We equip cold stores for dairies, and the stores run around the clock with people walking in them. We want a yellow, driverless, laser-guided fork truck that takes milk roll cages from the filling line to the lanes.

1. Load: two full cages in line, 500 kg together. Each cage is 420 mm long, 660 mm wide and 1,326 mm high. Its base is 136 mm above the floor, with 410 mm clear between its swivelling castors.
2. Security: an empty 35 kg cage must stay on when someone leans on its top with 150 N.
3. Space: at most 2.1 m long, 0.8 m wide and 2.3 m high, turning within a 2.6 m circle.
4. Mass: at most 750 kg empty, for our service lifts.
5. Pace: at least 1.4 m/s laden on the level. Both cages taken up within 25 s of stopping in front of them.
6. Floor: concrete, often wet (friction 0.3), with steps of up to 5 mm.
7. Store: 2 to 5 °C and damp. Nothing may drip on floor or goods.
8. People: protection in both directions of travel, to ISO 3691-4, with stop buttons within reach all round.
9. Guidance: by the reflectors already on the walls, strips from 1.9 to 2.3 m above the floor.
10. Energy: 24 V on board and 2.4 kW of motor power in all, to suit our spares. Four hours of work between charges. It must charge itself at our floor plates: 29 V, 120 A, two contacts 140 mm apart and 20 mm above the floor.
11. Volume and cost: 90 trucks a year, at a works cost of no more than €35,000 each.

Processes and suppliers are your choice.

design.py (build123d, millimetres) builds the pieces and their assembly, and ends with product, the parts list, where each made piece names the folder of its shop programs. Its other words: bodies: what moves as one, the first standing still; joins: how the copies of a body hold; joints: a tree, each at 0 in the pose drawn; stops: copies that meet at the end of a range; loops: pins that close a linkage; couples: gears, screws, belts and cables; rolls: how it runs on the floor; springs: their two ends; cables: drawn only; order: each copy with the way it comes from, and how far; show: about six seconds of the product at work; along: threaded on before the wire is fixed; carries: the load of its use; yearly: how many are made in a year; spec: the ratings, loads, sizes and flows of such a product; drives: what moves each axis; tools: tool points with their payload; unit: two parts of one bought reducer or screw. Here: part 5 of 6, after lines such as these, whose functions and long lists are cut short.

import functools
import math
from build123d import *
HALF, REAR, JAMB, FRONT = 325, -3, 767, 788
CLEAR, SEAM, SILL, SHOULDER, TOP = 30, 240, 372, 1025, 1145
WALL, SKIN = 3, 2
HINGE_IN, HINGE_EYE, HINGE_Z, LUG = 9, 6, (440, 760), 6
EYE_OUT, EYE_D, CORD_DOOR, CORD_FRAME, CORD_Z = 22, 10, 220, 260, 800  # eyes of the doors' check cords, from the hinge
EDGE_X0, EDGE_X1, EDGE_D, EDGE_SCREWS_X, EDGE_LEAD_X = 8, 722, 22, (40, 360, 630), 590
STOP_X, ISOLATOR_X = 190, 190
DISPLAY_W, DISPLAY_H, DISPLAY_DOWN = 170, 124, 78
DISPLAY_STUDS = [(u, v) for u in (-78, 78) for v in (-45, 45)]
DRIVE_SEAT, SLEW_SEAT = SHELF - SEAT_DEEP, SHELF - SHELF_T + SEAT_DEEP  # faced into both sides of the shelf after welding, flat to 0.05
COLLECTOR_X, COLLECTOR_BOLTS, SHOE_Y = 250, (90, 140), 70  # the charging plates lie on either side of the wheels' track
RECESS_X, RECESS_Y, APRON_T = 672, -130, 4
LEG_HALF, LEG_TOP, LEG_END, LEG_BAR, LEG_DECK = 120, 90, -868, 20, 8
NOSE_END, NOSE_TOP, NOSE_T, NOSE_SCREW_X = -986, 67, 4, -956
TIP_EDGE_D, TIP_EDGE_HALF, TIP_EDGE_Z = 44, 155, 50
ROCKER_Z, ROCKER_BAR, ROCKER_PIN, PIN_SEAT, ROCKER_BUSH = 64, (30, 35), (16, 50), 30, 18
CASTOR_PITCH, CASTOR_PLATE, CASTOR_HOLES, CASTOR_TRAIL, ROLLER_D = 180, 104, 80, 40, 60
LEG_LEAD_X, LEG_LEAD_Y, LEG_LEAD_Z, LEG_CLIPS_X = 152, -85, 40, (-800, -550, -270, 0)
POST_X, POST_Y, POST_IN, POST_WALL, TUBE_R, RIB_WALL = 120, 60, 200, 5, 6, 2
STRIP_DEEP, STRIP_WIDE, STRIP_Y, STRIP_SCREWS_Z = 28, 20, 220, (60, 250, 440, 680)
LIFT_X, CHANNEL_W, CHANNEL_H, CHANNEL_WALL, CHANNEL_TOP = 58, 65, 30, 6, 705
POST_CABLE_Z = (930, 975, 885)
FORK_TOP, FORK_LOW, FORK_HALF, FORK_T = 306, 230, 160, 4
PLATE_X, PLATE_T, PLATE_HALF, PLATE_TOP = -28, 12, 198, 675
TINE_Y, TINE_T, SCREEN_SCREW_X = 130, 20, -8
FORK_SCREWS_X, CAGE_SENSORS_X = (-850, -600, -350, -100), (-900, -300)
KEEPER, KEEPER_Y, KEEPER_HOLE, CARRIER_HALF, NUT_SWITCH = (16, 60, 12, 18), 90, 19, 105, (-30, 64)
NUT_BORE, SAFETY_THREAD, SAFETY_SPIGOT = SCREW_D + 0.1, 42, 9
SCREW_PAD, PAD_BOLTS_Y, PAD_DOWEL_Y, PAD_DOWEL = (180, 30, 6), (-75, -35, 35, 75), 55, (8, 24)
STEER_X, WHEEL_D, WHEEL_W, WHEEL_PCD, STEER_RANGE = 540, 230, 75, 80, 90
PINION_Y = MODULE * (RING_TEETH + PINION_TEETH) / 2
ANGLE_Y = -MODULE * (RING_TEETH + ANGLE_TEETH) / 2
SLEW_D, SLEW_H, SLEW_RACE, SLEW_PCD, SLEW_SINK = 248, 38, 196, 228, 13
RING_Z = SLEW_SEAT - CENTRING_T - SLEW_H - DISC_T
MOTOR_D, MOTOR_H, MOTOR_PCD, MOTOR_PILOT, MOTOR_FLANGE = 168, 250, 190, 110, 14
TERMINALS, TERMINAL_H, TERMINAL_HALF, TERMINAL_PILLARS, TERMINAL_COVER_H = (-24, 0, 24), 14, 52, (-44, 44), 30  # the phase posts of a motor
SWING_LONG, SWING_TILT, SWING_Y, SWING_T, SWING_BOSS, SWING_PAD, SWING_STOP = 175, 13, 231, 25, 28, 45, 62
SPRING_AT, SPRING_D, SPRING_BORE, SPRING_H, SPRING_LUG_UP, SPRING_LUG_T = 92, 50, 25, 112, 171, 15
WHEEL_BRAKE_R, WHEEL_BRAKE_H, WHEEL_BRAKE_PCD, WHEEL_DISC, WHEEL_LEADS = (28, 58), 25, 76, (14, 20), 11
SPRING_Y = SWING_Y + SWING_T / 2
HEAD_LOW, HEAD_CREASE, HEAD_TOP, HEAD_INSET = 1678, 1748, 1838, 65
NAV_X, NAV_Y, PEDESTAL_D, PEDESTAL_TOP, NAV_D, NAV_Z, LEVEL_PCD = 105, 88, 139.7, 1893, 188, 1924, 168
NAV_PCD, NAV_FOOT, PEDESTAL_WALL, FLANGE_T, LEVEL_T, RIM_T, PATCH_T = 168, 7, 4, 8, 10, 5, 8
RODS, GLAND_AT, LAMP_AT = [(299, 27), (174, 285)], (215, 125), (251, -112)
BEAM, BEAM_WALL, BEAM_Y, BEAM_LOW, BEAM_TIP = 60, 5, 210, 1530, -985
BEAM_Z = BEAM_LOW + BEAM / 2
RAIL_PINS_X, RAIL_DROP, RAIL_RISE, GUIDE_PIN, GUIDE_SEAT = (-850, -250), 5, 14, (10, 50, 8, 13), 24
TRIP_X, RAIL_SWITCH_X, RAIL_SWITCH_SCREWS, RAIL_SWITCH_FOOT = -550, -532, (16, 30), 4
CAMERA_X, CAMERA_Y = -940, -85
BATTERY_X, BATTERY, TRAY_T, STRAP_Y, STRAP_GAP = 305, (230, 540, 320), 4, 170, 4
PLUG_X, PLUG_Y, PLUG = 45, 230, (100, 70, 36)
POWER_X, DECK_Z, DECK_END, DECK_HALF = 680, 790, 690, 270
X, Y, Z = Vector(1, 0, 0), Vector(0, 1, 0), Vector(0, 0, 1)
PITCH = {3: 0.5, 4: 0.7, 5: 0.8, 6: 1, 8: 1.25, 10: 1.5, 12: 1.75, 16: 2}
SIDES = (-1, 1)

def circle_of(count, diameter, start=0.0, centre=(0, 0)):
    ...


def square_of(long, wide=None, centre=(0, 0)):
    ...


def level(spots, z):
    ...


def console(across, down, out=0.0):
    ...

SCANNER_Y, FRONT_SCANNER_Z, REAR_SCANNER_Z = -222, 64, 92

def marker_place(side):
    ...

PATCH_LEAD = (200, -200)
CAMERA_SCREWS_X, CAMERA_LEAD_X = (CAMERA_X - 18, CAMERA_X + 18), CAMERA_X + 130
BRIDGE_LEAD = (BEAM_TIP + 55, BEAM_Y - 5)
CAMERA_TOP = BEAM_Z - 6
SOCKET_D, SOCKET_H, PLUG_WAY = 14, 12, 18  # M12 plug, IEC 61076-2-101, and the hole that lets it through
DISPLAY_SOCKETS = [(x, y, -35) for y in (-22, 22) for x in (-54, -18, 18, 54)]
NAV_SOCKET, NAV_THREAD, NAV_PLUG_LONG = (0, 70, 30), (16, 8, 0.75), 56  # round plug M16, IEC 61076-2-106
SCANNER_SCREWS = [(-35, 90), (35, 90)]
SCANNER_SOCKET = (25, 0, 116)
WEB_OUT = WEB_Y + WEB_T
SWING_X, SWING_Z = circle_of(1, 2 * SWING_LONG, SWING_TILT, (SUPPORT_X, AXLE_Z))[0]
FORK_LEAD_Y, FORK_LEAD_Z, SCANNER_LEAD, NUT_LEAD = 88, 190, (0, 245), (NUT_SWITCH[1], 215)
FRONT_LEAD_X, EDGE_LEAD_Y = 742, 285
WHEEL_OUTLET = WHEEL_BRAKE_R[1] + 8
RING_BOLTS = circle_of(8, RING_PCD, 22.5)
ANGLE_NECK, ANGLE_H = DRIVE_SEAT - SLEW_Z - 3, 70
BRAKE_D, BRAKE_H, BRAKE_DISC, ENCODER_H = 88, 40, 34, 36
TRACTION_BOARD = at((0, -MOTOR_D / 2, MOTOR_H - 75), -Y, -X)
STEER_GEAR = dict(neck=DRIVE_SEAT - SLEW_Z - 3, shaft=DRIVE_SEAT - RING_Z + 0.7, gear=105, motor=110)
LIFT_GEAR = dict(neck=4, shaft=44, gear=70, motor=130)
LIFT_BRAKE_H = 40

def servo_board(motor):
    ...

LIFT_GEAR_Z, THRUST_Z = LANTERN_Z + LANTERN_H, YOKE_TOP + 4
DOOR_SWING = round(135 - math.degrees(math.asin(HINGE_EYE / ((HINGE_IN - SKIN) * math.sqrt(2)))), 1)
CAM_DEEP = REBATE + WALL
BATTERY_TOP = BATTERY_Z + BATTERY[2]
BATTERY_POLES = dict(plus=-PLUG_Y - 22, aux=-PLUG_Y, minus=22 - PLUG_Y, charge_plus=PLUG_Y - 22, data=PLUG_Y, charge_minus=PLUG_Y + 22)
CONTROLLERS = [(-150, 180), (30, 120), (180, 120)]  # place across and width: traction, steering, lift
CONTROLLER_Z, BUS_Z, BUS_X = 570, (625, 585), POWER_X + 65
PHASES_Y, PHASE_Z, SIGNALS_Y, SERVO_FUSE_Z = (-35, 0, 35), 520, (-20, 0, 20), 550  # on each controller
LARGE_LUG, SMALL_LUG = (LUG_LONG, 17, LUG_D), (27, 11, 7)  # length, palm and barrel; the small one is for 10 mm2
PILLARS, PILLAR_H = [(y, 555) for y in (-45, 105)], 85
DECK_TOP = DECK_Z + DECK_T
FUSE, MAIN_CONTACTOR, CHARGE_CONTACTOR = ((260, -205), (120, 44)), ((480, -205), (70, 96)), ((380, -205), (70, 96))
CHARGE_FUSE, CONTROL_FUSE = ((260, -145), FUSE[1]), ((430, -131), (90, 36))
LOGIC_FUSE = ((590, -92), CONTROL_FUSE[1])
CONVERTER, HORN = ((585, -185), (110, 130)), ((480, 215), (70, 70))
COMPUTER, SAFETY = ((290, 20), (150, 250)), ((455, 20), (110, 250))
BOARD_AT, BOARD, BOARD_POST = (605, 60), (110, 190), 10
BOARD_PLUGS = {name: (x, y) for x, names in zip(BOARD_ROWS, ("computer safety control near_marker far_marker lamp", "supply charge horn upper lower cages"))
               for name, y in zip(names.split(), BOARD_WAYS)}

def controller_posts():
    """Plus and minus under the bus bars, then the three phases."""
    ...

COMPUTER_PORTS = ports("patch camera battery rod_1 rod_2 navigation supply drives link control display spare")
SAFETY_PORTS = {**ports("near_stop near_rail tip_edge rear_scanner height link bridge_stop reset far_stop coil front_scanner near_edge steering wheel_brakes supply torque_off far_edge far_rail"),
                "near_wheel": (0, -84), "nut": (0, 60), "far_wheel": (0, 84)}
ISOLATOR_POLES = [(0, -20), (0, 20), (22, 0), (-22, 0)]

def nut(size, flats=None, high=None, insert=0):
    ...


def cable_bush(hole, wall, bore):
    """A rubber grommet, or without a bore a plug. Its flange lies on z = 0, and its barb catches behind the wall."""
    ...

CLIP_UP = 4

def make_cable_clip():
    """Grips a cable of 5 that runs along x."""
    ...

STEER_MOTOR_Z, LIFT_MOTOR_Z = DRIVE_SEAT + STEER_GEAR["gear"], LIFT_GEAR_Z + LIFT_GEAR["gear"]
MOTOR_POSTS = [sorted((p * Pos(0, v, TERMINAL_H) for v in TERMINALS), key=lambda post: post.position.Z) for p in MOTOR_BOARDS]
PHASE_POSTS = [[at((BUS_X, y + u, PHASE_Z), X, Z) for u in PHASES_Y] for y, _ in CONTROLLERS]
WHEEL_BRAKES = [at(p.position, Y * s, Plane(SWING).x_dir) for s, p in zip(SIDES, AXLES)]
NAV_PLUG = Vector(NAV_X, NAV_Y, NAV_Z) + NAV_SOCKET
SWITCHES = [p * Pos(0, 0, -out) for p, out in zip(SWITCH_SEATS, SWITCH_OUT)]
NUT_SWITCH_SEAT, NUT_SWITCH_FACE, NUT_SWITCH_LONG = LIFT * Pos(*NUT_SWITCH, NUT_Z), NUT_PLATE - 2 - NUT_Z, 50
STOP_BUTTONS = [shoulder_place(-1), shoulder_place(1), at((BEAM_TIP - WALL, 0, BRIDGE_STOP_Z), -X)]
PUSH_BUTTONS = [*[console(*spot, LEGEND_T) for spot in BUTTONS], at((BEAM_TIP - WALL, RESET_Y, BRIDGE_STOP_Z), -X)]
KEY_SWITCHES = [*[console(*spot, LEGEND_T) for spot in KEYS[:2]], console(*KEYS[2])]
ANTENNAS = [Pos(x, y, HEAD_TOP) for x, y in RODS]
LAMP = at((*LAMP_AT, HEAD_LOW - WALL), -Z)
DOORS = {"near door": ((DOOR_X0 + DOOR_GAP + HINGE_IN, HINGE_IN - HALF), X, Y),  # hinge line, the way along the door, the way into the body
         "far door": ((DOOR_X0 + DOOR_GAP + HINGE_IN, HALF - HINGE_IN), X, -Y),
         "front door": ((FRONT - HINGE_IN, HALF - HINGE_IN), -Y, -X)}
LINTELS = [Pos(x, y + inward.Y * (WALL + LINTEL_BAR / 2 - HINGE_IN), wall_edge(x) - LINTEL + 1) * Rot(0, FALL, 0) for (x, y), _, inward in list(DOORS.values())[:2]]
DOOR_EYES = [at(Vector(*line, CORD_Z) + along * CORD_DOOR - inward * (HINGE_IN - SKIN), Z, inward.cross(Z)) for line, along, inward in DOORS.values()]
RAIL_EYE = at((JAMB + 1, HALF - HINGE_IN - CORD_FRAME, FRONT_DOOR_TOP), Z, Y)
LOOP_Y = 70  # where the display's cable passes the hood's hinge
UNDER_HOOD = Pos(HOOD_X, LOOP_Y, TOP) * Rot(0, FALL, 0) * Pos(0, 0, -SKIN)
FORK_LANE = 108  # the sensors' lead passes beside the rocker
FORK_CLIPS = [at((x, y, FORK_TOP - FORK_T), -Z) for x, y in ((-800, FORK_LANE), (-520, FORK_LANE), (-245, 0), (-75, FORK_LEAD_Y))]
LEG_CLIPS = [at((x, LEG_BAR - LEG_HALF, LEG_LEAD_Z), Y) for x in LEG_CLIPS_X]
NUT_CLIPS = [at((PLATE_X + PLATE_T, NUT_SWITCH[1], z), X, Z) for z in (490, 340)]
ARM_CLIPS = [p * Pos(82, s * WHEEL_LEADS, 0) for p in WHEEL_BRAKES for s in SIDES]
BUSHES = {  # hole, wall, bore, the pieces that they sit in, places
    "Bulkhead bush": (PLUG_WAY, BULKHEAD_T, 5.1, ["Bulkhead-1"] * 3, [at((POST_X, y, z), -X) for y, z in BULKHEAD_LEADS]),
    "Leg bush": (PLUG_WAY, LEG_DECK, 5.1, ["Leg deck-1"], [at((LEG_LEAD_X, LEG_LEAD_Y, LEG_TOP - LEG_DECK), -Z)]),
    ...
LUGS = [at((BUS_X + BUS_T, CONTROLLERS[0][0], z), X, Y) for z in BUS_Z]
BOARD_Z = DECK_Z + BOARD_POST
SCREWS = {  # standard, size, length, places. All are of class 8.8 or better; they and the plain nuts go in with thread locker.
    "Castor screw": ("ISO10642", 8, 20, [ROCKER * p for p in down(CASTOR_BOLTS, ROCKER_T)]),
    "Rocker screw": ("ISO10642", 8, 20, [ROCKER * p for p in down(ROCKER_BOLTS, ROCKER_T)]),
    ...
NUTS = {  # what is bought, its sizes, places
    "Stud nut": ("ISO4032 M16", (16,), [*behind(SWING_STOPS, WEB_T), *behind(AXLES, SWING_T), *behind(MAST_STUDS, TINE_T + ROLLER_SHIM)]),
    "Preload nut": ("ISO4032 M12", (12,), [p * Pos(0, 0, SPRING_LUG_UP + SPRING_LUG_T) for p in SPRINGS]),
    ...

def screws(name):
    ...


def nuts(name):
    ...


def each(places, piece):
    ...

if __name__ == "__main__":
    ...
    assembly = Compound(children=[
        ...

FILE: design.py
        *each(FORK_CLIPS + LEG_CLIPS + NUT_CLIPS + ARM_CLIPS, make_cable_clip()),  # Cable clip
        *screws("Castor screw"),  # Castor screw
        *screws("Rocker screw"),  # Rocker screw
        *screws("Block screw"),  # Block screw
        *screws("Nose screw"),  # Nose screw
        *screws("Tip edge screw"),  # Tip edge screw
        *screws("Collector screw"),  # Collector screw
        *screws("Drag strap screw"),  # Drag strap screw
        *screws("Axle screw"),  # Axle screw
        *screws("Wheel brake screw"),  # Wheel brake screw
        *screws("Spring screw"),  # Spring screw
        *screws("Preload bolt"),  # Preload bolt
        *screws("Ring bolt"),  # Ring bolt
        *screws("Steering limit screw"),  # Steering limit screw
        *screws("Wheel bolt"),  # Wheel bolt
        *screws("Slewing bolt"),  # Slewing bolt
        *screws("Steering stop screw"),  # Steering stop screw
        *screws("Guard screw"),  # Guard screw
        *screws("Motor bolt"),  # Motor bolt
        *screws("Steering gear screw"),  # Steering gear screw
        *screws("Encoder screw"),  # Encoder screw
        *screws("Pinion screw"),  # Pinion screw
        *screws("Foot bolt"),  # Foot bolt
        *screws("Yoke bolt"),  # Yoke bolt
        *screws("Ball nut screw"),  # Ball nut screw
        *screws("Lantern screw"),  # Lantern screw
        *screws("Lift gear screw"),  # Lift gear screw
        *screws("Fork screw"),  # Fork screw
        *screws("Screen screw"),  # Screen screw
        *screws("Sensor screw"),  # Sensor screw
        *screws("Bar screw"),  # Bar screw
        *screws("Scanner screw"),  # Scanner screw
        *screws("Strap screw"),  # Strap screw
        *screws("Slide screw"),  # Slide screw
        *screws("Battery stop screw"),  # Battery stop screw
        *screws("Power plate screw"),  # Power plate screw
        *screws("Controller screw"),  # Controller screw
        *screws("Bus bar screw"),  # Bus bar screw
        *screws("Lug screw"),  # Lug screw
        *screws("Phase screw"),  # Phase screw
        *screws("Terminal screw"),  # Terminal screw
        *screws("Terminal cover screw"),  # Terminal cover screw
        *screws("Bus cover screw"),  # Bus cover screw
        *screws("Unit screw"),  # Unit screw
        *screws("Board screw"),  # Board screw
        *screws("Deck screw"),  # Deck screw
        *screws("Arm bolt"),  # Arm bolt
        *screws("Rail switch screw"),  # Rail switch screw
        *screws("Guide bush screw"),  # Guide bush screw
        *screws("Camera screw"),  # Camera screw
        *screws("Camera bracket screw"),  # Camera bracket screw
        *screws("Lid screw"),  # Lid screw
        *screws("Patch screw"),  # Patch screw
        *screws("Navigation screw"),  # Navigation screw
        *screws("Hatch screw"),  # Hatch screw
        *screws("Edge screw"),  # Edge screw
        *screws("Skirt screw"),  # Skirt screw
        *screws("Strip screw"),  # Strip screw
        *screws("Cover screw"),  # Cover screw
        *screws("Cap screw"),  # Cap screw
        *screws("Saddle hinge screw"),  # Saddle hinge screw
        *screws("Hood hinge screw"),  # Hood hinge screw
        *screws("Cam screw"),  # Cam screw
        *nuts("Stud nut"),  # Stud nut
        *nuts("Preload nut"),  # Preload nut
        *nuts("Switch nut"),  # Switch nut
        *nuts("Rail nut"),  # Rail nut
        *nuts("Levelling nut"),  # Levelling nut
        *nuts("Display nut"),  # Display nut
        *nuts("Hinge nut"),  # Hinge nut
        *nuts("Gland nut"),  # Gland nut
        *nuts("Panel nut"),  # Panel nut
        *nuts("Console nut"),  # Console nut
        *nuts("Lock nut"),  # Lock nut
    ])


# ---------------------------------------------------------------- cables


def routed(body, diameter, points):
    """Points and headings along straight runs, with every corner rounded to 3.3 diameters."""
    points = [Vector(p) for p in points]
    ways = [(b - a).normalized() for a, b in zip(points, points[1:])]
    stations = [(points[0], ways[0])]
    for corner, before, after in zip(points[1:], ways, ways[1:]):
        back = 3.3 * diameter * math.tan(math.radians(before.get_angle(after)) / 2)
        stations += [(corner - before * back, before), (corner + after * back, after)]
    return [[body, [round(v, 2) for v in p], [round(v, 4) for v in w]] for p, w in [*stations, (points[-1], ways[-1])]]


def cable(diameter, colour, *points, on="frame"):
    return {"d": diameter, "finish": f"{colour} rubber", "through": routed(on, diameter, points)}


def over(start, z, end):
    """Straight up or down from start to the height z, across, and straight to end."""
    return [start, (*start[:2], z), (*end[:2], z), end]


def signal(*points, on="frame"):
    return cable(5, "grey", *points, on=on)


POLE_Z = BATTERY_TOP + PLUG[2] / 2


def pole(name, x):
    """Out of a battery plug as far as x."""
    return [(u, BATTERY_POLES[name], POLE_Z) for u in (BATTERY_X + PLUG_X - PLUG[0], x)]


def into_lug(k, z):
    """From the height z to the lug on a bus bar."""
    end = Vector(lug_end(LUGS[k], LARGE_LUG))
    return [(end.X, end.Y - 37, z), end - Y * 37, end]


def stud(unit, x, y, high):
    return (unit[0][0] + x, unit[0][1] + y, DECK_TOP + high + SOCKET_H)


def computer(name):
    return stud(COMPUTER, *COMPUTER_PORTS[name], 56)


def safety(name):
    return stud(SAFETY, *SAFETY_PORTS[name], 56)


def board(name):
    return (BOARD_AT[0] + BOARD_PLUGS[name][0], BOARD_AT[1] + BOARD_PLUGS[name][1], BOARD_Z + 1.6)


def isolator(k):
    return (ISOLATOR_X + ISOLATOR_POLES[k][0], ISOLATOR_POLES[k][1], TOP - WALL - 70 - SOCKET_H)


def drive(k, y, end, out=28):
    """A socket on the top (1) or the bottom (-1) of a motor controller."""
    return (POWER_X + out, CONTROLLERS[k][0] + y, CONTROLLER_Z + end * (76 + SOCKET_H))


def underside(k, n):
    return drive(k, SIGNALS_Y[n], -1)


def logic(k, side):
    return drive(k, side * 17, 1, 46)


def lug_end(post, lug):
    long, _, barrel = lug
    return tuple((post * Pos(-long, 0, barrel / 2 + 0.5)).position)


def tail(place, deep, lead=26):
    """The socket behind a fitting, and a point straight out from it."""
    return [tuple((place * Pos(0, 0, -z)).position) for z in (deep, deep + lead)]


def down_the_post(side, lane, z, port):
    """From the height z inside a post, out through its front wall and on to a socket."""
    u, v = circle_of(3, 11, 90)[lane % 3]
    x, y, out = 32 + 11 * lane, side * (POST_IN + POST_Y / 2) + u, POST_CABLE_Z[lane // 3] + v
    return [(x, y, z), (x, y, out), (POST_X + 50, y, out), (*port[:2], out), port]


def along_a_beam(side, z, x, end):
    """From x along the beam's outer wall, past the guide bushes, and in to the place end behind the post."""
    return [(x, side * BEAM_LANE, z), (RAIL_PINS_X[1] + 50, side * BEAM_LANE, z), (-90, *end)]


def from_the_bridge(place, lane, x, port):
    y, z, hole = BEAM_Y + 10 + 6 * (lane - 3.5), BEAM_Z + 10 * (lane - 3), (BRIDGE_LEAD[0] + 8 * (lane - 3.5), BRIDGE_LEAD[1])
    start = tail(place, 42)[0]
    return [start, (x, start[1], start[2]), (hole[0], 150, 1614), (*hole, 1606), (*hole, z), *along_a_beam(1, z, BEAM_TIP + 100, (y, BEAM_Z)), (POST_WALL, y, BEAM_Z), *down_the_post(1, lane, BEAM_Z, port)]


def from_a_rail(side, port):
    y, z, out = side * (STRIP_Y + 1), BEAM_Z - 6, side * (POST_IN + POST_Y / 2)
    return signal(*level([(RAIL_SWITCH_X + x, side * BEAM_Y) for x in (8, 40)], z), *along_a_beam(side, z, RAIL_SWITCH_X + 120, (y, z)), (22, y, z),
                  *level([(22, out), (POST_X + 19, out), (POST_X + 19, side * 40), port[:2]], POST_CABLE_Z[2]), port)


def up_the_shaft(x, y, z, top, port):
    return [(x, y, z), (x, y, top), (*port[:2], top), port]


def phase(k, n, *way):
    """Phase n of motor k: from its lug on the motor along the way, through the power plate's window, and up to its lug on the controller."""
    lug, diameter = (SMALL_LUG, 7) if k else (LARGE_LUG, 11)
    end = lug_end(PHASE_POSTS[k][n], lug)
    return cable(diameter, "orange", lug_end(MOTOR_POSTS[k][n], lug), *way, (way[-1][0], end[1], PHASE_LOW), (*end[:2], PHASE_LOW), end)


def traction_phase(n):
    _, y, z = lug_end(MOTOR_POSTS[0][n], LARGE_LUG)
    return phase(0, n, (614 + 16 * n, y, z))


def steering_phase(n):
    _, y, z = lug_end(MOTOR_POSTS[1][n], SMALL_LUG)
    return phase(1, n, *[(632 + 10 * n, y, high) for high in (z, PHASE_LOW)])


def lift_phase(n):
    (x, y, z), shaft = lug_end(MOTOR_POSTS[2][n], SMALL_LUG), (152, 75 + 10 * n)
    return phase(2, n, (x + 15, y, z), (*shaft, z), (*shaft, 765), (RISER_X, CONTROLLERS[2][0] + PHASES_Y[n], 765))


def under_the_plate(port, x, z):
    """From a socket under a controller, back through the power plate's window, and up to the height z."""
    return [port, (*port[:2], SIGNAL_LOW), (x, port[1], SIGNAL_LOW), (x, port[1], z)]


def to_the_lift_motor(socket, shaft, port):
    return cable(5, "orange", *under_the_plate(port, RISER_X, 778), (*shaft, 778), (*shaft, socket[2]), (LIFT_X, shaft[1], socket[2]), socket)


def from_a_wheel(n, lead, top, *way):
    """The brake's (-1) or the encoder's (1) lead: clipped to the swing arm, past its pivot, and up through the shelf."""
    side, on_arm = SIDES[n], [(WHEEL_BRAKES[n] * Pos(x, lead * WHEEL_LEADS, z)).position for x, z in ((WHEEL_OUTLET, CLIP_UP), (105, CLIP_UP), (140, 14), (SWING_LONG, 14))]
    x, y, z = EDGE_LEAD_X - 5, side * (EDGE_LEAD_Y + 4 * lead), 215
    return {"d": 5, "finish": "grey rubber", "through": [*routed("swing axle", 5, on_arm), *routed("frame", 5, [(SWING_X + 110, y - side * 8, z - 55 - 10 * lead * side), (x, y, z), (x, y, top), *way])]}


def wheel_brake_lead(n, port):
    return from_a_wheel(n, -1, 395, *level([(RISER_X, SIDES[n] * 240), (RISER_X, port[1]), port[:2]], 395), port)


def wheel_encoder_lead(n, port):
    inboard = (EDGE_LEAD_X - 16, SIDES[n] * (DECK_HALF + 8))
    return from_a_wheel(n, 1, 640, *up_the_shaft(*inboard, 720, 935, port))


def from_a_skirt(side, top, port):
    z, y = CLEAR + EDGE_D / 2, side * EDGE_LEAD_Y
    return signal((EDGE_LEAD_X, side * (HALF - 12), z), (EDGE_LEAD_X, y, z), (EDGE_LEAD_X, y, top), (*port[:2], top), port)


def console_lead(place, socket, deep):
    end = console(0, DISPLAY_DOWN) * Pos(socket[0], socket[1], 0)
    return signal(*tail(place, 42, deep - 42), *tail(end, 47, deep - 47)[::-1], on="hood")


def check_cord(name, frame_eye, door_eye):
    """Polyester, knotted behind both eyes. It hangs in a bight behind the shut door."""
    (line, along, inward), top, end = DOORS[name], frame_eye.position, (door_eye * Pos(0, EYE_OUT, WALL + 2)).position
    opened = Vector(*line) + (end - Vector(*line)).rotate(Axis((0, 0, 0), inward.cross(along)), DOOR_SWING)
    low = (top.Z + end.Z + CORD_FRAME - CORD_DOOR - (opened - top).length) / 2 + 10
    return {"d": 4, "finish": "black plastic", "through": [*routed("frame", 4, [top, (top.X, top.Y, low)]), *routed(name, 4, [(end.X, end.Y, low), end])]}


LIFT_TOP, TRACTION_TOP, STEER_TOP = LIFT_MOTOR_Z + LIFT_GEAR["motor"], DRIVE_SEAT + MOTOR_H + BRAKE_H, STEER_MOTOR_Z + STEER_GEAR["motor"]
PHASE_LOW, SIGNAL_LOW, RISER_X, BEAM_LANE = 425, 460, POWER_X - 15, BEAM_Y + 19
NUT_SWITCH_END, NUT_LANE = (NUT_SWITCH_SEAT * Pos(0, 0, NUT_SWITCH_FACE - NUT_SWITCH_LONG)).position, PLATE_X + PLATE_T + CLIP_UP
DISPLAY_FEED = tail(console(0, DISPLAY_DOWN) * Pos(18, 22, 0), 47, 50)
FORK_LEAD, LEG_LANE = FORK_TOP - FORK_T - CLIP_UP, LEG_BAR - LEG_HALF + CLIP_UP
under_hood = lambda x, z: (UNDER_HOOD * Pos(x, 0, -z)).position

# Rails. Battery, 24 V, 160 Ah: main fuse 160 A, isolator, main contactor, bus bars, three motor controllers; 35 mm2, 135 A with all motors at full power.
# Control, 24 V, 10 A: isolator, control fuse 15 A, converter, distribution board, whose fused branches feed computer, safety controller, lamps, horn and sensors; 1.5 mm2.
# Charging, 29 V, 120 A: shoes, charge contactor, charge fuse 160 A, the battery's charge poles; 35 mm2. The board closes that contactor once the truck has docked.
# Traction motor (75 A, 190 A for seconds): three leads of 35 mm2, bolted to posts M6 at both ends, behind the main fuse. Its brake (0.8 A) and encoder go to the traction controller.
# Steering motor (16 A, 35 A peak) and lift motor (32 A, 70 A peak): three leads of 10 mm2 each, bolted likewise; each servo controller has its own fuse of 60 A.
# The steering encoder and both wheel brakes (0.8 A each) go to servo controller 1, the lift's brake and encoder to servo controller 2.
# Logic, 24 V, 6 A with the brakes: isolator, logic fuse 10 A, then from controller to controller in a lead of its own, 1.5 mm2 on L-coded M12 plugs of 16 A (IEC 61076-2-111).
# Each controller precharges its capacitors from there, and reports it before the main contactor may close. The CAN cable carries only CAN and the torque-off pair.
# Stop buttons, reset, both scanners, the three safety edges, height switch, nut switch, rail switches, angle encoder and both wheel encoders go on two channels to the safety controller.
# It takes speed and direction from the two support wheels, and checks them against each other, the steering angle and, by the computer's link, the traction encoder. A mismatch or a dead track stops the truck.
# For a scanner or an edge it brakes and then drops the torque-off pair; all brakes close by their springs. Servo controller 1, and so the wheel brakes, has a torque-off pair of its own.
# For a stop button it also drops the main contactor, and reads that back by a mirror contact in the coil's cable.
# Braking: 480 N at the drive wheel, of which its rotor takes 200, and 270 N at each support wheel. No wheel locks on a wet floor (0.3), either way, empty or laden.
# Laden, that is 0.87 m/s2: 1.55 m from 1.64 m/s. The scanners' fields are chosen by speed and steering angle, and reach 2.1 m at full speed.
# With more than 4 degrees of steering the truck keeps under 0.7 m/s and 0.3 m/s2, and the wheel brakes wait for standstill: a stop in a bend asks 900 N of the support wheels' 1,040 N of wet grip.
# The truck travels with its fork raised, and lowers it only where the rear scanner has seen the way clear. The lowered fork covers that scanner, so the height switch then allows 0.1 m/s.
# From that the truck stands within 19 mm (3 to trip the tip edge, 10 of response, 6 of braking). The edge gives 22 mm, and no steel reaches into that travel.
# The lift creeps at 10 mm/s for its last 20 mm. Its current is limited to 7.5 kN upward, which bends the beams with 130 MPa at most, and to 0.5 kN downward.
# Navigation scanner, antennas, cage camera, display and the battery's management go to the computer; buttons and keys to the display.
# End switches and cage sensors go through the board to the computer. Neither pole of the battery is joined to the frame.
# Grommets are slit, so a plug passes their hole first. Leads through posts, gland and skirts are drawn in by their open end, and get a field-wired plug at the deck.
CABLES = [
    cable(11, "red", *pole("plus", 169), *up_the_shaft(169, -142, POLE_Z, 900, stud(FUSE, -30, 0, 34))),
    cable(11, "red", *over(stud(FUSE, 30, 0, 34), 990, isolator(0))),
    cable(11, "red", *over(isolator(1), 1012, stud(MAIN_CONTACTOR, -17, 0, 62))),
    cable(11, "red", stud(MAIN_CONTACTOR, 17, 0, 62), stud(MAIN_CONTACTOR, 17, 0, 120), *into_lug(0, 926)),
    cable(11, "black", *pole("minus", 205), (205, -120, POLE_Z), (460, -120, POLE_Z), (460, -222, 420), *into_lug(1, 420)),
    cable(11, "red", (COLLECTOR_X, SHOE_Y, 106), (COLLECTOR_X, SHOE_Y, 190), *up_the_shaft(163, 111, 190, 1000, stud(CHARGE_CONTACTOR, 17, 0, 62))),
    cable(11, "red", *over(stud(CHARGE_CONTACTOR, -17, 0, 62), 930, stud(CHARGE_FUSE, 30, 0, 34))),
    cable(11, "red", *pole("charge_plus", 210), *up_the_shaft(168, 60, POLE_Z, 912, stud(CHARGE_FUSE, -30, 0, 34))),
    cable(11, "black", (COLLECTOR_X, -SHOE_Y, 106), (COLLECTOR_X, -SHOE_Y, 240), (COLLECTOR_X, 128, 240), (158, 128, 240), (158, 128, 480),
          (158, BATTERY_POLES["charge_minus"], 620), *pole("charge_minus", 158)[::-1]),
    cable(5, "red", *over(isolator(2), 1030, stud(CONTROL_FUSE, -22.5, 0, 34))),
    cable(5, "red", *over(stud(CONTROL_FUSE, 22.5, 0, 34), 878, stud(CONVERTER, -35, 0, 46))),
    cable(5, "red", *over(isolator(3), 1022, stud(LOGIC_FUSE, -22.5, 0, 34))),
    cable(5, "red", *over(stud(LOGIC_FUSE, 22.5, 0, 34), 866, logic(0, -1))),
    *[cable(5, "red", *over(logic(k, 1), 690, logic(k + 1, -1))) for k in (0, 1)],
    cable(5, "black", *pole("aux", 179), *up_the_shaft(179, -100, POLE_Z, 886, stud(CONVERTER, 0, 0, 46))),
    cable(6, "black", *over(stud(CONVERTER, 35, 0, 46), 880, board("supply"))),
    signal(*pole("data", 149), *up_the_shaft(149, 141, POLE_Z, 880, computer("battery"))),
    *[lead(n) for lead in (traction_phase, steering_phase, lift_phase) for n in range(3)],
    signal(*under_the_plate(underside(0, 0), RISER_X + 3, TRACTION_TOP + 24), *level([(625, 0), (STEER_X + 39, 0)], TRACTION_TOP + 24)),
    signal(*under_the_plate(underside(0, 2), RISER_X - 5, TRACTION_TOP - 14), *level([(640, 0), (STEER_X + BRAKE_D / 2 + 10, 0)], TRACTION_TOP - 14)),
    signal(*under_the_plate(underside(1, 1), RISER_X - 3, STEER_TOP + 24), *level([(615, PINION_Y), (STEER_X + 39, PINION_Y)], STEER_TOP + 24)),
    to_the_lift_motor((LIFT_X, 50, LIFT_TOP + 26), (170, 134), underside(2, 0)),
    to_the_lift_motor((LIFT_X, 39, LIFT_TOP + LIFT_BRAKE_H + 24), (176, 146), underside(2, 2)),
    *[wheel_brake_lead(n, underside(1, 2 * n)) for n in (0, 1)],
    *[wheel_encoder_lead(n, safety(name)) for n, name in enumerate(("near_wheel", "far_wheel"))],
    signal(*over(computer("drives"), 899, drive(0, -35, 1))),
    *[signal(*over(drive(k, 35, 1), 690, drive(k + 1, -35, 1))) for k in (0, 1)],
    signal(*over(safety("torque_off"), 900, drive(2, 35, 1))),
    signal(*over(safety("wheel_brakes"), 888, drive(1, 0, 1))),
    signal(*over(safety("coil"), 892, stud(MAIN_CONTACTOR, 0, 21, 62))),
    signal(*over(board("charge"), 918, stud(CHARGE_CONTACTOR, 0, 21, 62))),
    signal(*over(board("computer"), 936, computer("supply"))),
    signal(*over(board("safety"), 882, safety("supply"))),
    signal(*over(board("control"), 944, computer("control"))),
    signal(*over(board("horn"), 874, stud(HORN, 0, 0, 40))),
    signal(*over(computer("link"), 886, safety("link"))),
    *[signal(*tail(p, 42), (*safety(name)[:2], tail(p, 42)[1][2]), safety(name)) for p, name in zip(STOP_BUTTONS, ("near_stop", "far_stop"))],
    signal(*from_the_bridge(STOP_BUTTONS[2], 3, BEAM_TIP + 80, safety("bridge_stop"))),
    signal(*from_the_bridge(PUSH_BUTTONS[4], 4, BEAM_TIP + 68, safety("reset"))),
    signal((CAMERA_X + 47, CAMERA_Y, CAMERA_TOP - 17), (CAMERA_LEAD_X, CAMERA_Y, CAMERA_TOP - 17), (CAMERA_LEAD_X, -145, BEAM_Z),
           *along_a_beam(-1, BEAM_Z, CAMERA_LEAD_X, (-STRIP_Y - 3, BEAM_Z)), (POST_WALL, -STRIP_Y - 3, BEAM_Z), *down_the_post(-1, 3, BEAM_Z, computer("camera"))),
    cable(6, "orange", NAV_PLUG + Y * NAV_PLUG_LONG, (NAV_X, 290, NAV_PLUG.Z), (150, 290, NAV_Z - 20), (*GLAND_AT, NAV_Z - 20), (*GLAND_AT, 1760), *down_the_post(1, 0, 1760, computer("navigation"))),
    *[signal(*tail(p, 28, z), *down_the_post(1, k, HEAD_TOP - 28 - z, computer(f"rod_{k}"))) for k, p, z in zip((1, 2), ANTENNAS, (38, 28))],
    signal((*PATCH_LEAD, HEAD_TOP - 16), (*PATCH_LEAD, 1780), *down_the_post(-1, 0, 1780, computer("patch"))),
    signal(*tail(LAMP, 42, 40), *down_the_post(-1, 1, HEAD_LOW + 79, board("lamp"))),
    *[signal(*tail(marker_place(s), 12, 22), *down_the_post(s, lane, tail(marker_place(s), 12, 22)[1][2], board(name))) for s, lane, name in ((-1, 2, "near_marker"), (1, 5, "far_marker"))],
    from_a_rail(-1, safety("near_rail")),
    from_a_rail(1, safety("far_rail")),
    signal((STEER_X, ANGLE_Y, DRIVE_SEAT + ANGLE_H + SOCKET_H), (STEER_X, ANGLE_Y, 470), *up_the_shaft(STEER_X - 15, -EDGE_LEAD_Y, 470, 926, safety("steering"))),
    signal((NOSE_END + 12, LEG_LEAD_Y, TIP_EDGE_Z - 5), (-930, LEG_LEAD_Y, TIP_EDGE_Z - 5), (-870, LEG_LANE, LEG_LEAD_Z), (50, LEG_LANE, LEG_LEAD_Z), (110, LEG_LEAD_Y, LEG_LEAD_Z),
           (LEG_LEAD_X, LEG_LEAD_Y, LEG_LEAD_Z), (LEG_LEAD_X, LEG_LEAD_Y, 130), *up_the_shaft(LEG_LEAD_X, -112, 200, 904, safety("tip_edge"))),
    signal((POST_X - SCANNER_SOCKET[0], 0, REAR_SCANNER_Z + 128), (POST_X - SCANNER_SOCKET[0], *SCANNER_LEAD), (160, *SCANNER_LEAD), *up_the_shaft(160, -122, SCANNER_LEAD[1], 892, safety("rear_scanner"))),
    signal(*over((RECESS_X + SCANNER_SOCKET[0], SCANNER_Y, FRONT_SCANNER_Z + 128), 260, (FRONT_LEAD_X, SCANNER_Y - 3, 385)), (FRONT_LEAD_X - 12, -262, 385),
           *up_the_shaft(FRONT_LEAD_X - 12, -262, 385, 908, safety("front_scanner"))[1:]),
    from_a_skirt(-1, 914, safety("near_edge")),
    from_a_skirt(1, 914, safety("far_edge")),
    *[signal(tail(p, -42)[0], *up_the_shaft(x, p.position.Y, p.position.Z, top, port))
      for p, x, top, port in zip(SWITCHES, (170, 170, 159), (952, 958, 946), (board("upper"), board("lower"), safety("height")))],
    signal(*level([(CAGE_SENSORS_X[0] + 16, 0), (-850, 0), (-850, FORK_LANE), (-480, FORK_LANE), (-370, 0), (CAGE_SENSORS_X[1] - 16, 0)], FORK_LEAD), on="carriage"),
    {"d": 5, "finish": "grey rubber", "through": [
        *routed("carriage", 5, [(CAGE_SENSORS_X[1] + 16, 0, FORK_LEAD), (-200, 0, FORK_LEAD), (-100, FORK_LEAD_Y, FORK_LEAD), (-5, FORK_LEAD_Y, FORK_LEAD)]),
        *routed("frame", 5, [(POST_X - 5, FORK_LEAD_Y, FORK_LEAD_Z), (150, FORK_LEAD_Y, FORK_LEAD_Z), *up_the_shaft(150, 118, 280, 964, board("cages"))])]},
    {"d": 5, "finish": "grey rubber", "through": [
        *routed("carriage", 5, [NUT_SWITCH_END, *[(x, NUT_LEAD[0], z) for x, z in ((NUT_SWITCH_END.X, 528), (NUT_LANE, 528), (NUT_LANE, 294), (8, 294))]]),
        *routed("frame", 5, [(POST_X - 5, *NUT_LEAD), (178, *NUT_LEAD), (178, 117, NUT_LEAD[1]), (178, 117, 280), (169, 122, 330), (169, 122, 480),
                              *up_the_shaft(176, 124, 560, 950, safety("nut"))])]},
    {"d": 6, "finish": "grey rubber", "through": [
        *routed("frame", 6, [computer("display"), (*computer("display")[:2], 960), (205, LOOP_Y, 1040), (205, LOOP_Y, TOP - WALL - EYE_OUT), (262, LOOP_Y, TOP - WALL - EYE_OUT), (262, LOOP_Y, 1090)]),
        *routed("hood", 6, [under_hood(72, 50), under_hood(72, EYE_OUT), under_hood(310, EYE_OUT), DISPLAY_FEED[1], DISPLAY_FEED[0]])]},
    *[console_lead(place, DISPLAY_SOCKETS[k], deep) for place, k, deep in zip([*PUSH_BUTTONS[:4], *KEY_SWITCHES], (5, 4, 7, 2, 0, 3, 1), (76, 68, 68, 76, 84, 84, 92))],
    *map(check_cord, DOORS, [*[p * Pos(CORD_FRAME, 0, LUG + 2) for p in LINTELS], RAIL_EYE * Pos(0, EYE_OUT, WALL + 2)], DOOR_EYES),
]

# ---------------------------------------------------------------- pieces

YELLOW, BLACK = "#e4d124 paint", "black plastic"
S235, S355, DC01, STAINLESS = "mild steel S235", "structural steel S355", "steel DC01", "stainless steel 304"
ALLOY, SHEET_ALLOY, TOUGH = "aluminium 6061-T6", "aluminium 5052-H32", "alloy steel 42CrMo4"
MADE = {
    (S355, YELLOW): "Shelf, Side web, Bulkhead, Screw pad, Cross web, Spring lug, Leg bar, Leg deck, Leg cheek, Near post, Far post, Arm pad, Lift channel, Carriage plate, Tine, "
                    "Nut plate, Screw yoke, Screw foot, Arm bracket, Swing arm, Swing boss, Near beam, Far beam",
    (S235, YELLOW): "Apron, Skirt post, Corner plate, Leg nose, Post rib, Battery tray, Stay foot lug, Stay head lug, Near wall, Far wall, Front band, Front rail, Saddle, Cap ledge, "
                    "Hood keeper, Door rebate, Lintel bar, Eye tab, Cable eye, Frame lug, Door lug, Head pan, Head rim, Head lid, Head hatch, Far hatch, Pedestal, Pedestal flange, "
                    "Fork heel, Bridge, Near skirt, Far skirt, Front skirt, Mast cap",
    (DC01, YELLOW): "Hood, Near door, Far door, Front door, Mast cover, Carriage screen",
    (S235, "zinc steel"): "Battery strap, Battery stop, Steering stop, Pinion guard, Spring cap, Bearing spacer",
    (S355, "zinc steel"): "Rocker plate, Rocker beam, Rocker block, Nut carrier",
    (S235, "black paint"): "Camera bracket",
    (STAINLESS, "stainless steel"): "Fork cover, Hold-down rail, Buffer bar, Bar spacer, Hood hook",
    (TOUGH, "blackened steel"): "Ring disc, Swing stop, Support axle",
    ("case-hardening steel 16MnCr5", "blackened steel"): "Steering pinion",
    ("steel C45", "blackened steel"): "Thrust housing, Swing pivot, Centring plate",
    (ALLOY, "aluminium"): "Lantern, Levelling plate, Patch plate",
    (SHEET_ALLOY, "aluminium"): "Power plate, Control deck, Board cover, Type plate",
    ("copper", "copper"): "Bus bar",
    ("HDPE", "#2f9a68 plastic"): "Guard strip, Slide strip",
    ("PC", "clear"): "Bus cover, Terminal cover",
    ("acetal (POM)", BLACK): "Guide bush",
    ("rubber", "#a9c79a rubber"): "Hold-down pad",
    ("rubber", "#d6d6dc rubber"): "Rail flap",
    (STAINLESS, "steel"): "Rail spring",
    ("FR4", "green plastic"): "Distribution board",
}


def bought(name, material, finish, grams, threads=(), **more):
    return {"bought": name, "material": material, "finish": finish, "grams": grams, **({"threads": threads} if threads else {}), **more}


def tapped(size, spots, along, depth, male=False, pitch=None):
    return [{"male": male, "d": size, "pitch": pitch or PITCH[size], "from": list(spot), "to": list(Vector(spot) + Vector(along) * depth)} for spot in spots]


def threaded(size, start, end, pitch=None):
    return tapped(size, [(0, 0, start)], Z, end - start, True, pitch)


def terminal_threads(place):
    spots = lambda across, high: [(place * Pos(0, v, high)).position for v in across]
    return tapped(6, spots(TERMINALS, TERMINAL_H), -Plane(place).z_dir, 12) + tapped(5, spots(TERMINAL_PILLARS, TERMINAL_COVER_H), -Plane(place).z_dir, 10)


PLANNED = {"Spring lug": {"threads": tapped(12, [(0, SPRING_Y - WEB_OUT, 0)], Z, SPRING_LUG_T)},
           "Levelling plate": {"threads": tapped(8, level(circle_of(3, LEVEL_PCD, 0), 0), Z, LEVEL_T) + tapped(6, level(circle_of(3, NAV_PCD, 60), 0), Z, LEVEL_T)}}
BARREL = threaded(22, 0, -30, 1.5)
CASTOR = "low twin-wheel swivel castor 60 mm, 400 kg, trail 40 mm, polyurethane"
GEARBOX = "helical bevel gearbox 22:1 for drive wheels, 1000 kg, IP65"
TRACTION = "traction motor 24 V 1.5 kW 3000 rpm IP65, with phase posts M6, spring brake 2.5 Nm and two-channel encoder"
STEERING = "servo motor 24 V 300 W 3000 rpm with phase posts M6, planetary gearbox 70:1 and absolute encoder"
LIFTING = "servo motor 24 V 600 W 3000 rpm with phase posts M6, planetary gearbox 10:1, spring brake 2.5 Nm and encoder"
SLEWING = "sealed four-point slewing bearing 100 x 248 x 38"
BALL_SCREW = "ball screw 32 x 10 with flanged nut DIN 69051, wipers and safety nut, ends machined"
MAST_ROLLER = "combined mast roller 52.5 with stud M16, 5.2 kN"
THRUST = "angular contact ball bearing 7205, 25 x 52 x 15, sealed"
SCANNER = "safety laser scanner 24 V 4 W, 270 degrees"
LOCK = "quarter-turn cam lock, 22 mm barrel"
HINGE = "surface hinge 60 x 52"
GAS_SPRING = "gas spring 8/18 with end damping, 350 N"  # shut, its 28 Nm leave the hood's 34 Nm down; open, its 26 Nm hold the hood's 20 Nm up
ANGLE_ENCODER = "safe absolute slewing ring encoder 24 V 2 W, with measuring pinion of module 3"
SPHERICAL = "spherical washer and seat DIN 6319 C and D, 50 x 92"
DISPLAY = "touch display 5.7 inch 24 V 6 W"
COLLECTOR = "charging current collector, two sprung shoes, 150 A"
CAGE = "milk roll cage 660 x 420, loaded with 96 two-litre bottles"
DRIVE_WHEEL = "drive wheel 230 x 75, polyurethane on cast iron"
SUPPORT_WHEEL = "load wheel 150 x 44, polyurethane on aluminium, 400 kg, with spring brake 20 Nm 24 V and safe two-channel encoder"
BOUGHT = {
    "Castor plate": bought(CASTOR, "steel", "zinc steel", 560, tapped(8, level(square_of(CASTOR_HOLES), 0), -Z, 10)),
    "Castor fork": bought(CASTOR, "steel", "zinc steel", 1000),
    "Load roller": bought(CASTOR, "polyurethane", "#3a2a26 plastic", 220),
    "Rocker pin": {"bought": "ISO2338 {}x{}".format(*ROCKER_PIN)},
    "Rocker bush": bought("flanged plain bush 16 x 18 x 17, PTFE on bronze", "bronze", "bronze", 9),
    "Tip edge": bought("safety edge 44 x 310, 24 V", "rubber EPDM", "black rubber", 400, tapped(5, [(0, y, -5) for y in (-60, 60)], -X, 10)),
    "Side edge": bought("safety edge 22 x 714, 24 V", "rubber EPDM", "black rubber", 380, tapped(5, [(x, 0, 0) for x in EDGE_SCREWS_X], Y, 10)),
    "Collector": bought(COLLECTOR, "PA6-GF30", BLACK, 1100),
    "Charging shoe": bought(COLLECTOR, "copper", "copper", 600),
    "Swing bush": bought("flanged plain bush 35 x 39 x 16, PTFE on bronze", "bronze", "bronze", 40),
    "Pivot pin": bought("slotted spring pin ISO 8752, 10 x 55", "spring steel", "blackened steel", 21),
    "End washer": bought("large washer ISO 7093, 8.4 x 24 x 2", "steel", "zinc steel", 6),
    "Arm washer": {"bought": "ISO7089 M10"},
    "Wheel bearing inner ring": {"bought": "BEARING 6004"},
    "Wheel bearing outer ring": {"bought": "BEARING 6004"},
    "Foot bearing inner ring": {"bought": "BEARING 6004"},
    "Foot bearing outer ring": {"bought": "BEARING 6004"},
    "Foot bearing spring": bought("wave washer 35 x 41.5 for preloading a bearing, 3.5 high when free", "spring steel", "steel", 2),
    "Thrust bearing inner ring": bought(THRUST, "steel", "steel", 50),
    "Thrust bearing outer ring": bought(THRUST, "steel", "steel", 80),
    "Support hub": bought(SUPPORT_WHEEL, "aluminium", "aluminium", 900),
    "Support tyre": bought(SUPPORT_WHEEL, "polyurethane", "#6b2a22 plastic", 290),
    "Wheel brake": bought(SUPPORT_WHEEL, "steel", "zinc steel", 1150, tapped(6, level(circle_of(3, WHEEL_BRAKE_PCD), 0), Z, 12)),
    "Wheel encoder": bought(SUPPORT_WHEEL, "PA6", BLACK, 6),
    "Wheel spring": bought("die spring ISO 10243, 50 x 25, free length 152, 80 N/mm", "spring steel", "#2850a0 paint", 680),
    "Slewing outer ring": bought(SLEWING, "steel", "steel", 5400, tapped(10, level(circle_of(8, SLEW_PCD, 22.5), SLEW_H), -Z, 24)),
    "Slewing inner ring": bought(SLEWING, "steel", "steel", 6500),
    "Angle encoder": bought(ANGLE_ENCODER, "aluminium", "aluminium", 700),
    "Angle pinion": bought(ANGLE_ENCODER, "acetal (POM)", "white plastic", 70),
    "Gearbox housing": bought(GEARBOX, "cast iron", "dark grey paint", 13500, tapped(10, level(RING_BOLTS, RING_Z), -Z, 17)),
    "Gearbox input": bought(GEARBOX, "steel", "steel", 600),
    "Gearbox layshaft": bought(GEARBOX, "steel", "steel", 1400),
    "Gearbox output": bought(GEARBOX, "steel", "steel", 3300, tapped(10, level(circle_of(5, WHEEL_PCD), 5), Z, 15)),
    "Gearbox bearing": bought(GEARBOX, "steel", "steel", 330),
    "Wheel centre": bought(DRIVE_WHEEL, "cast iron", "dark grey paint", 4300),
    "Drive tyre": bought(DRIVE_WHEEL, "polyurethane", "#6b2a22 plastic", 1200),
    "Traction stator": bought(TRACTION, "aluminium", "black paint", 14000, terminal_threads(TRACTION_BOARD)),
    "Traction rotor": bought(TRACTION, "steel", "steel", 7500),
    "Traction brake": bought(TRACTION, "steel", "zinc steel", 1200),
    "Traction encoder": bought(TRACTION, "aluminium", "aluminium", 250),
    "Steering gear housing": bought(STEERING, "steel", "zinc steel", 2300),
    "Steering gear output": bought(STEERING, "steel", "steel", 1500, tapped(8, [(0, 0, -STEER_GEAR["shaft"])], Z, 18)),
    "Steering stator": bought(STEERING, "aluminium", "black paint", 1500, terminal_threads(servo_board(STEER_GEAR["motor"]))),
    "Steering rotor": bought(STEERING, "steel", "steel", 600),
    "Steering encoder": bought(STEERING, "aluminium", "aluminium", 250),
    "Lift gear housing": bought(LIFTING, "steel", "zinc steel", 1300),
    "Lift gear output": bought(LIFTING, "steel", "steel", 1000),
    "Lift stator": bought(LIFTING, "aluminium", "black paint", 1900, terminal_threads(servo_board(LIFT_GEAR["motor"]))),
    "Lift rotor": bought(LIFTING, "steel", "steel", 900),
    "Lift brake": bought(LIFTING, "steel", "zinc steel", 800),
    "Lift encoder": bought(LIFTING, "aluminium", "aluminium", 250),
    "Ball screw": bought(BALL_SCREW, "steel", "steel", 2700, threaded(25, THRUST_Z + 30, THRUST_Z + 42, 1.5)),
    "Ball nut": bought(BALL_SCREW, "steel", "steel", 950, tapped(SAFETY_THREAD, [(0, 0, -14)], Z, SAFETY_SPIGOT + 1, pitch=1.5)),
    "Safety nut": bought(BALL_SCREW, "bronze", "bronze", 190, threaded(SAFETY_THREAD, 0, SAFETY_SPIGOT, 1.5)),
    "Spherical washer": bought(SPHERICAL, "steel", "blackened steel", 400),
    "Spherical seat": bought(SPHERICAL, "steel", "blackened steel", 570),
    "Slide washer": bought("thrust washer 54 x 78 x 2, PTFE on steel", "steel", "steel", 36),
    "Bearing nut": bought("self-locking slotted nut GUK M25 x 1.5", "steel", "zinc steel", 52, tapped(25, [(0, 0, 0)], Z, 10.5, pitch=1.5)),
    "Coupling": bought("jaw coupling 54 x 74 with clamp hubs and keyways, bores 20, 35 Nm", "aluminium", "aluminium", 350),
    "Roller shim": bought("shim washer 16 x 40, 0.5 to 1.5 thick", "steel", "steel", 8),
    "Mast roller stud": bought(MAST_ROLLER, "steel", "steel", 380, threaded(16, -TINE_T + 2, -TINE_T - 18)),
    "Mast roller": bought(MAST_ROLLER, "steel", "steel", 190),
    "Buffer": bought("rubber buffer 30 x 40 with stud M8 x 18", "rubber", "black rubber", 45, threaded(8, 0, -18)),
    "End switch": bought("inductive switch M12, 24 V, sensing distance 4 mm", "brass", "nickel", 25, threaded(12, 0, 42, 1)),
    "Height switch": bought("inductive safety switch M12, two channels, 24 V, sensing distance 4 mm", "brass", "nickel", 25, threaded(12, 0, 42, 1)),
    "Nut switch": bought("inductive safety switch M12, two channels, 24 V, sensing distance 4 mm", "brass", "nickel", 30, threaded(12, 0, NUT_SWITCH_LONG, 1)),
    "Keeper": bought("shoulder screw ISO 7379, 16 x 60, M12", "steel", "blackened steel", 145, threaded(KEEPER[2], 0, -KEEPER[3])),
    "Pad dowel": {"bought": "ISO2338 {}x{}".format(*PAD_DOWEL)},
    "Rail switch": bought("flanged inductive safety switch, side sensing, two channels, on while damped, 24 V, sensing distance 3 mm", "PA6", BLACK, 25),
    "Cage sensor": bought("flat inductive sensor 24 V", "PA6", BLACK, 30, tapped(4, [(0, s * 22, 0) for s in SIDES], -Z, 8)),
    "Scanner housing": bought(SCANNER, "aluminium", YELLOW, 550, tapped(5, [(0, y, z) for y, z in SCANNER_SCREWS], X, 10)),
    "Scanner optics": bought(SCANNER, "PC", BLACK, 250),
    "Scanner window": bought(SCANNER, "PC", "light grey plastic", 1),
    "Battery": bought("lithium-ion battery pack 24 V 160 Ah with management, protection and thermistors, in a case to IP65 with handle and sockets", "steel", "dark grey paint", 75000),
    "Battery plug": bought("battery plug DIN 43589, 160 A, with auxiliary contacts", "PA6", BLACK, 330),
    "Battery pad": bought("self-adhesive foam pad 40 x 40 x 6", "foam", "black rubber", 2),
    "Cable lug": bought("compression cable lug DIN 46235, 35 mm2, M6", "copper", "nickel", 25),
    "Servo lug": bought("compression cable lug DIN 46235, 10 mm2, M6", "copper", "nickel", 6),
    "Cover pillar": bought("hexagon spacer M5 x 85, with stud", "PA6", "white plastic", 8, threaded(5, 0, -8) + tapped(5, [(0, 0, PILLAR_H)], -Z, 10)),
    "Entry strip": bought("split cable entry strip for six leads", "rubber EPDM", "black rubber", 28),
    "Traction controller": bought("motor controller 24 V 200 A with phase posts M6, precharge, brake output and safe torque off", "aluminium", "dark grey paint", 1700,
                                  tapped(6, controller_posts(), -Z, 12)),
    "Servo controller": bought("motor controller 24 V 80 A with phase posts M6, fuse socket, precharge, two brake outputs and safe torque off", "aluminium", "dark grey paint", 1100,
                               tapped(6, controller_posts(), -Z, 12)),
    "Servo fuse": bought("maxi blade fuse 60 A 32 V", "PA6", "#2850a0 plastic", 6),
    "Main fuse": bought("fuse 160 A 48 V in its holder", "PA6-GF30", BLACK, 180),
    "Charge fuse": bought("fuse 160 A 48 V in its holder", "PA6-GF30", BLACK, 180),
    "Control fuse": bought("fuse 15 A 32 V in its holder", "PA6-GF30", BLACK, 90),
    "Logic fuse": bought("fuse 10 A 32 V in its holder", "PA6-GF30", BLACK, 90),
    "Contactor": bought("contactor 24 V 200 A with mirror contact", "PA6-GF30", BLACK, 500),
    "Converter": bought("isolated DC/DC converter 24 V to 24 V, 240 W", "aluminium", "aluminium", 750),
    "Horn": bought("horn 24 V 3 W", "ABS", BLACK, 120),
    "Vehicle computer": bought("vehicle computer with radio, 24 V 20 W", "aluminium", "#35508a paint", 1800),
    "Safety controller": bought("safety controller 24 V 8 W", "PC", "#f0c020 plastic", 900),
    "Stand-off": {"bought": f"STANDOFF M3x{BOARD_POST}"},
    "Isolator": bought("battery isolator switch 250 A", "PA6-GF30", BLACK, 450, tapped(22, [(0, 0, 0)], -Z, 30, pitch=1.5)),
    "Isolator knob": bought("knob with barrel for the battery isolator", "PA6", "#a81c1c plastic", 70, BARREL),
    **{name: bought("shoulder screw ISO 7379, 10 x 50, M8", "steel", "blackened steel", 45, threaded(GUIDE_PIN[2], 0, -GUIDE_PIN[3])) for name in ("Guide pin", "Trip pin")},
    "Stay pin": bought("shoulder screw ISO 7379, 8 x 20, M6", "steel", "blackened steel", 15, threaded(6, 0, -11)),
    "Cage camera": bought("3D camera sensor 24 V 10 W", "aluminium", "#f08a3c paint", 750, tapped(5, [(0, y, 0) for y in (-30, 30)], -Z, 10)),
    "Stop button": bought("emergency stop button 22 mm, two contacts, 24 V", "PA6", "#d8402f plastic", 60, BARREL),
    "Push button": bought("push button 22 mm, 24 V", "PA6", BLACK, 35, BARREL),
    "Key switch": bought("key switch 22 mm, 24 V", "zinc", "chrome", 60, BARREL),
    "Legend holder": bought("legend plate holder 30 x 50 for 22 mm buttons", "PA6", BLACK, 2),
    "Levelling stud": bought("stud DIN 976 M8 x 50", "stainless steel 304", "stainless steel", 16, threaded(8, 0, 50)),
    "Navigation scanner": bought("laser navigation scanner 24 V 12 W", "aluminium", "#55565c paint", 1600, tapped(NAV_THREAD[0], [NAV_SOCKET], Y, NAV_THREAD[1], True, NAV_THREAD[2])),
    "Navigation plug": bought("round plug M16, 12 poles, shielded, IP67", "zinc", "chrome", 40, tapped(NAV_THREAD[0], [(0, 0, 0)], Z, NAV_THREAD[1] + 1, pitch=NAV_THREAD[2])),
    "Gland": {"bought": "GLAND M16"},
    "Rod antenna": bought("WLAN rod antenna", "ABS", BLACK, 45, threaded(22, 0, -16, 1.5)),
    "Patch antenna": bought("flat RFID reader antenna 405 x 235", "ABS", "#5fc096 plastic", 1200),
    "Lamp": bought("LED signal lamp 22 mm, 24 V 1 W", "PC", "#fff0d0 plastic", 35, BARREL),
    "Marker lamp": bought("self-adhesive LED marker lamp 24 V 1 W", "PC", "#ece2b0 plastic", 12),
    "Clinch nut": {"bought": "CLINCH M5"},
    "Deck nut": {"bought": "CLINCH M6"},
    "Hinge pin": bought("grooved pin with round head ISO 8746, 6 x 12", "stainless steel 304", "stainless steel", 4),
    "Door seal": bought("self-adhesive hollow seal profile 12 x 26", "rubber EPDM", "black rubber", 60),
    "Front seal": bought("self-adhesive edge seal with a bulb of 8, 630 long", "rubber EPDM", "black rubber", 45),
    "Side seal": bought("self-adhesive edge seal with a bulb of 8, 495 long", "rubber EPDM", "black rubber", 35),
    "Lintel seal": bought("self-adhesive hollow seal profile 8 x 6, 540 long", "rubber EPDM", "black rubber", 14),
    "Rail seal": bought("self-adhesive hollow seal profile 8 x 5, 600 long", "rubber EPDM", "black rubber", 13),
    "Gutter seal": bought("self-adhesive gutter seal profile 20 x 11, 1000 long", "rubber EPDM", "black rubber", 130),
    "Lock barrel": bought(LOCK, "zinc", "chrome", 40, threaded(22, 0, -20, 1.5)),
    "Lock spindle": bought(LOCK, "zinc", "chrome", 20, tapped(5, [(0, 0, -CAM_DEEP - 2.8)], Z, 9.8)),
    "Lock cam": bought("cam 45 for quarter-turn locks", "steel", "zinc steel", 20),
    "Saddle leaf": bought(HINGE, "zinc", "black paint", 60),
    "Hood leaf": bought(HINGE, "zinc", "black paint", 55),
    "Stay tube": bought(GAS_SPRING, "steel", "black paint", 170),
    "Stay rod": bought(GAS_SPRING, "steel", "chrome", 90),
    "Display": bought(DISPLAY, "aluminium", "light grey paint", 600, tapped(4, level(DISPLAY_STUDS, 0), -Z, 8, male=True)),
    "Screen": bought(DISPLAY, "glass", "#c4c8ee plastic", 60),
    "Drag strap": bought("antistatic strap 24 x 90, with wire braid", "rubber", "black rubber", 13),
    **{name: bought(f"{'slit rubber grommet' if bore else 'rubber blanking plug'} for a hole of {hole}", "rubber EPDM", "black rubber", round(cable_bush(hole, wall, bore).volume * 0.0012, 1))
       for name, (hole, wall, bore, *_) in BUSHES.items()},
    "Slot edging": bought("rubber grommet strip, 700 long", "rubber EPDM", "black rubber", 16),
    "Cable clip": bought("self-adhesive cable clip for 5 mm", "PA6", BLACK, 1),
    "Roll cage": bought(CAGE, "steel", "zinc steel", 35000, prop=True),
    "Milk": bought(CAGE, "HDPE", "white plastic", 50000, prop=True),
    **{name: {"bought": f"{standard} M{size}x{length}", "finish": "zinc steel"} for name, (standard, size, length, _) in SCREWS.items()},
    **{name: {"bought": what} if what.startswith("ISO") else bought(what, "steel", "zinc steel", round(nut(*sizes).volume * 0.00785), tapped(sizes[0], [(0, 0, 0)], Z, sizes[2], pitch=1.5))
       for name, (what, sizes, _) in NUTS.items()},
}

# ---------------------------------------------------------------- bodies, joins and joints


def some(name, *numbers):
    return [f"{name}-{n}" for n in numbers]


def one(names):
    return [f"{name}-1" for name in names.split(", ")]


def all_of(name, count=None):
    return some(name, *range(1, 1 + (count or len({**SCREWS, **NUTS}[name][-1]))))


HANDS = ((1, "near", -1), (2, "far", 1))
CAMS = [*all_of("Lock cam", 6), "Hood hook-1"]
BODIES = {
    "frame": ["Shelf-1"],
    "steering": [*one("Slewing inner ring, Ring disc, Gearbox housing"), *all_of("Gearbox bearing", 2), *all_of("Ring bolt"), *all_of("Steering limit screw")],
    "drive wheel": [*one("Gearbox output, Wheel centre, Drive tyre"), *all_of("Wheel bolt")],
    "layshaft": one("Gearbox layshaft"),
    "traction rotor": one("Traction rotor, Gearbox input"),
    "pinion": [*one("Steering pinion, Steering gear output, Pinion screw"), "End washer-3"],
    "steering rotor": one("Steering rotor"),
    "angle pinion": one("Angle pinion"),
    "carriage": [*all_of("Screen screw"), *one("Carriage plate, Carriage screen, Nut plate, Fork heel, Fork cover, Ball nut, Safety nut, Nut carrier, Spherical washer, Spherical seat, Slide washer, Roll cage"),
                 *all_of("Tine", 2), *all_of("Cage sensor", 2), *all_of("Buffer bar", 2), *all_of("Bar spacer", 4),
                 *all_of("Mast roller stud", 4), *all_of("Roller shim", 4), *some("Stud nut", 5, 6, 7, 8), *some("Cable clip", 1, 2, 3, 4, 9, 10),
                 *all_of("Keeper", 2), "Nut switch-1", *some("Switch nut", 7, 8),
                 *all_of("Ball nut screw"), *all_of("Fork screw"), *all_of("Sensor screw"), *all_of("Bar screw"), *all_of("Milk", 4)],
    "ball screw": [*one("Ball screw, Foot bearing inner ring, Bearing nut, Coupling, Lift gear output"), *all_of("Thrust bearing inner ring", 2)],
    "lift rotor": one("Lift rotor"),
    **{f"mast roller {n}": some("Mast roller", n) for n in range(1, 5)},
    "rocker": [*one("Rocker plate, Rocker beam"), *all_of("Rocker pin", 2), *all_of("Castor plate", 2), *all_of("Castor screw"), *all_of("Rocker screw")],
    **{f"castor {n}": some("Castor fork", n) for n in (1, 2)},
    **{f"load roller {n}": some("Load roller", n) for n in range(1, 5)},
    "swing axle": ["Swing pivot-1", *some("Stud nut", 3, 4), *all_of("Wheel bearing inner ring", 4), *all_of("Wheel brake screw"), *some("Cable clip", 11, 12, 13, 14),
                   *[copy for name in "Swing arm, Pivot pin, Wheel brake, Wheel encoder, Support axle, Bearing spacer, End washer, Axle screw, Spring screw, Spring cap".split(", ") for copy in some(name, 1, 2)]],
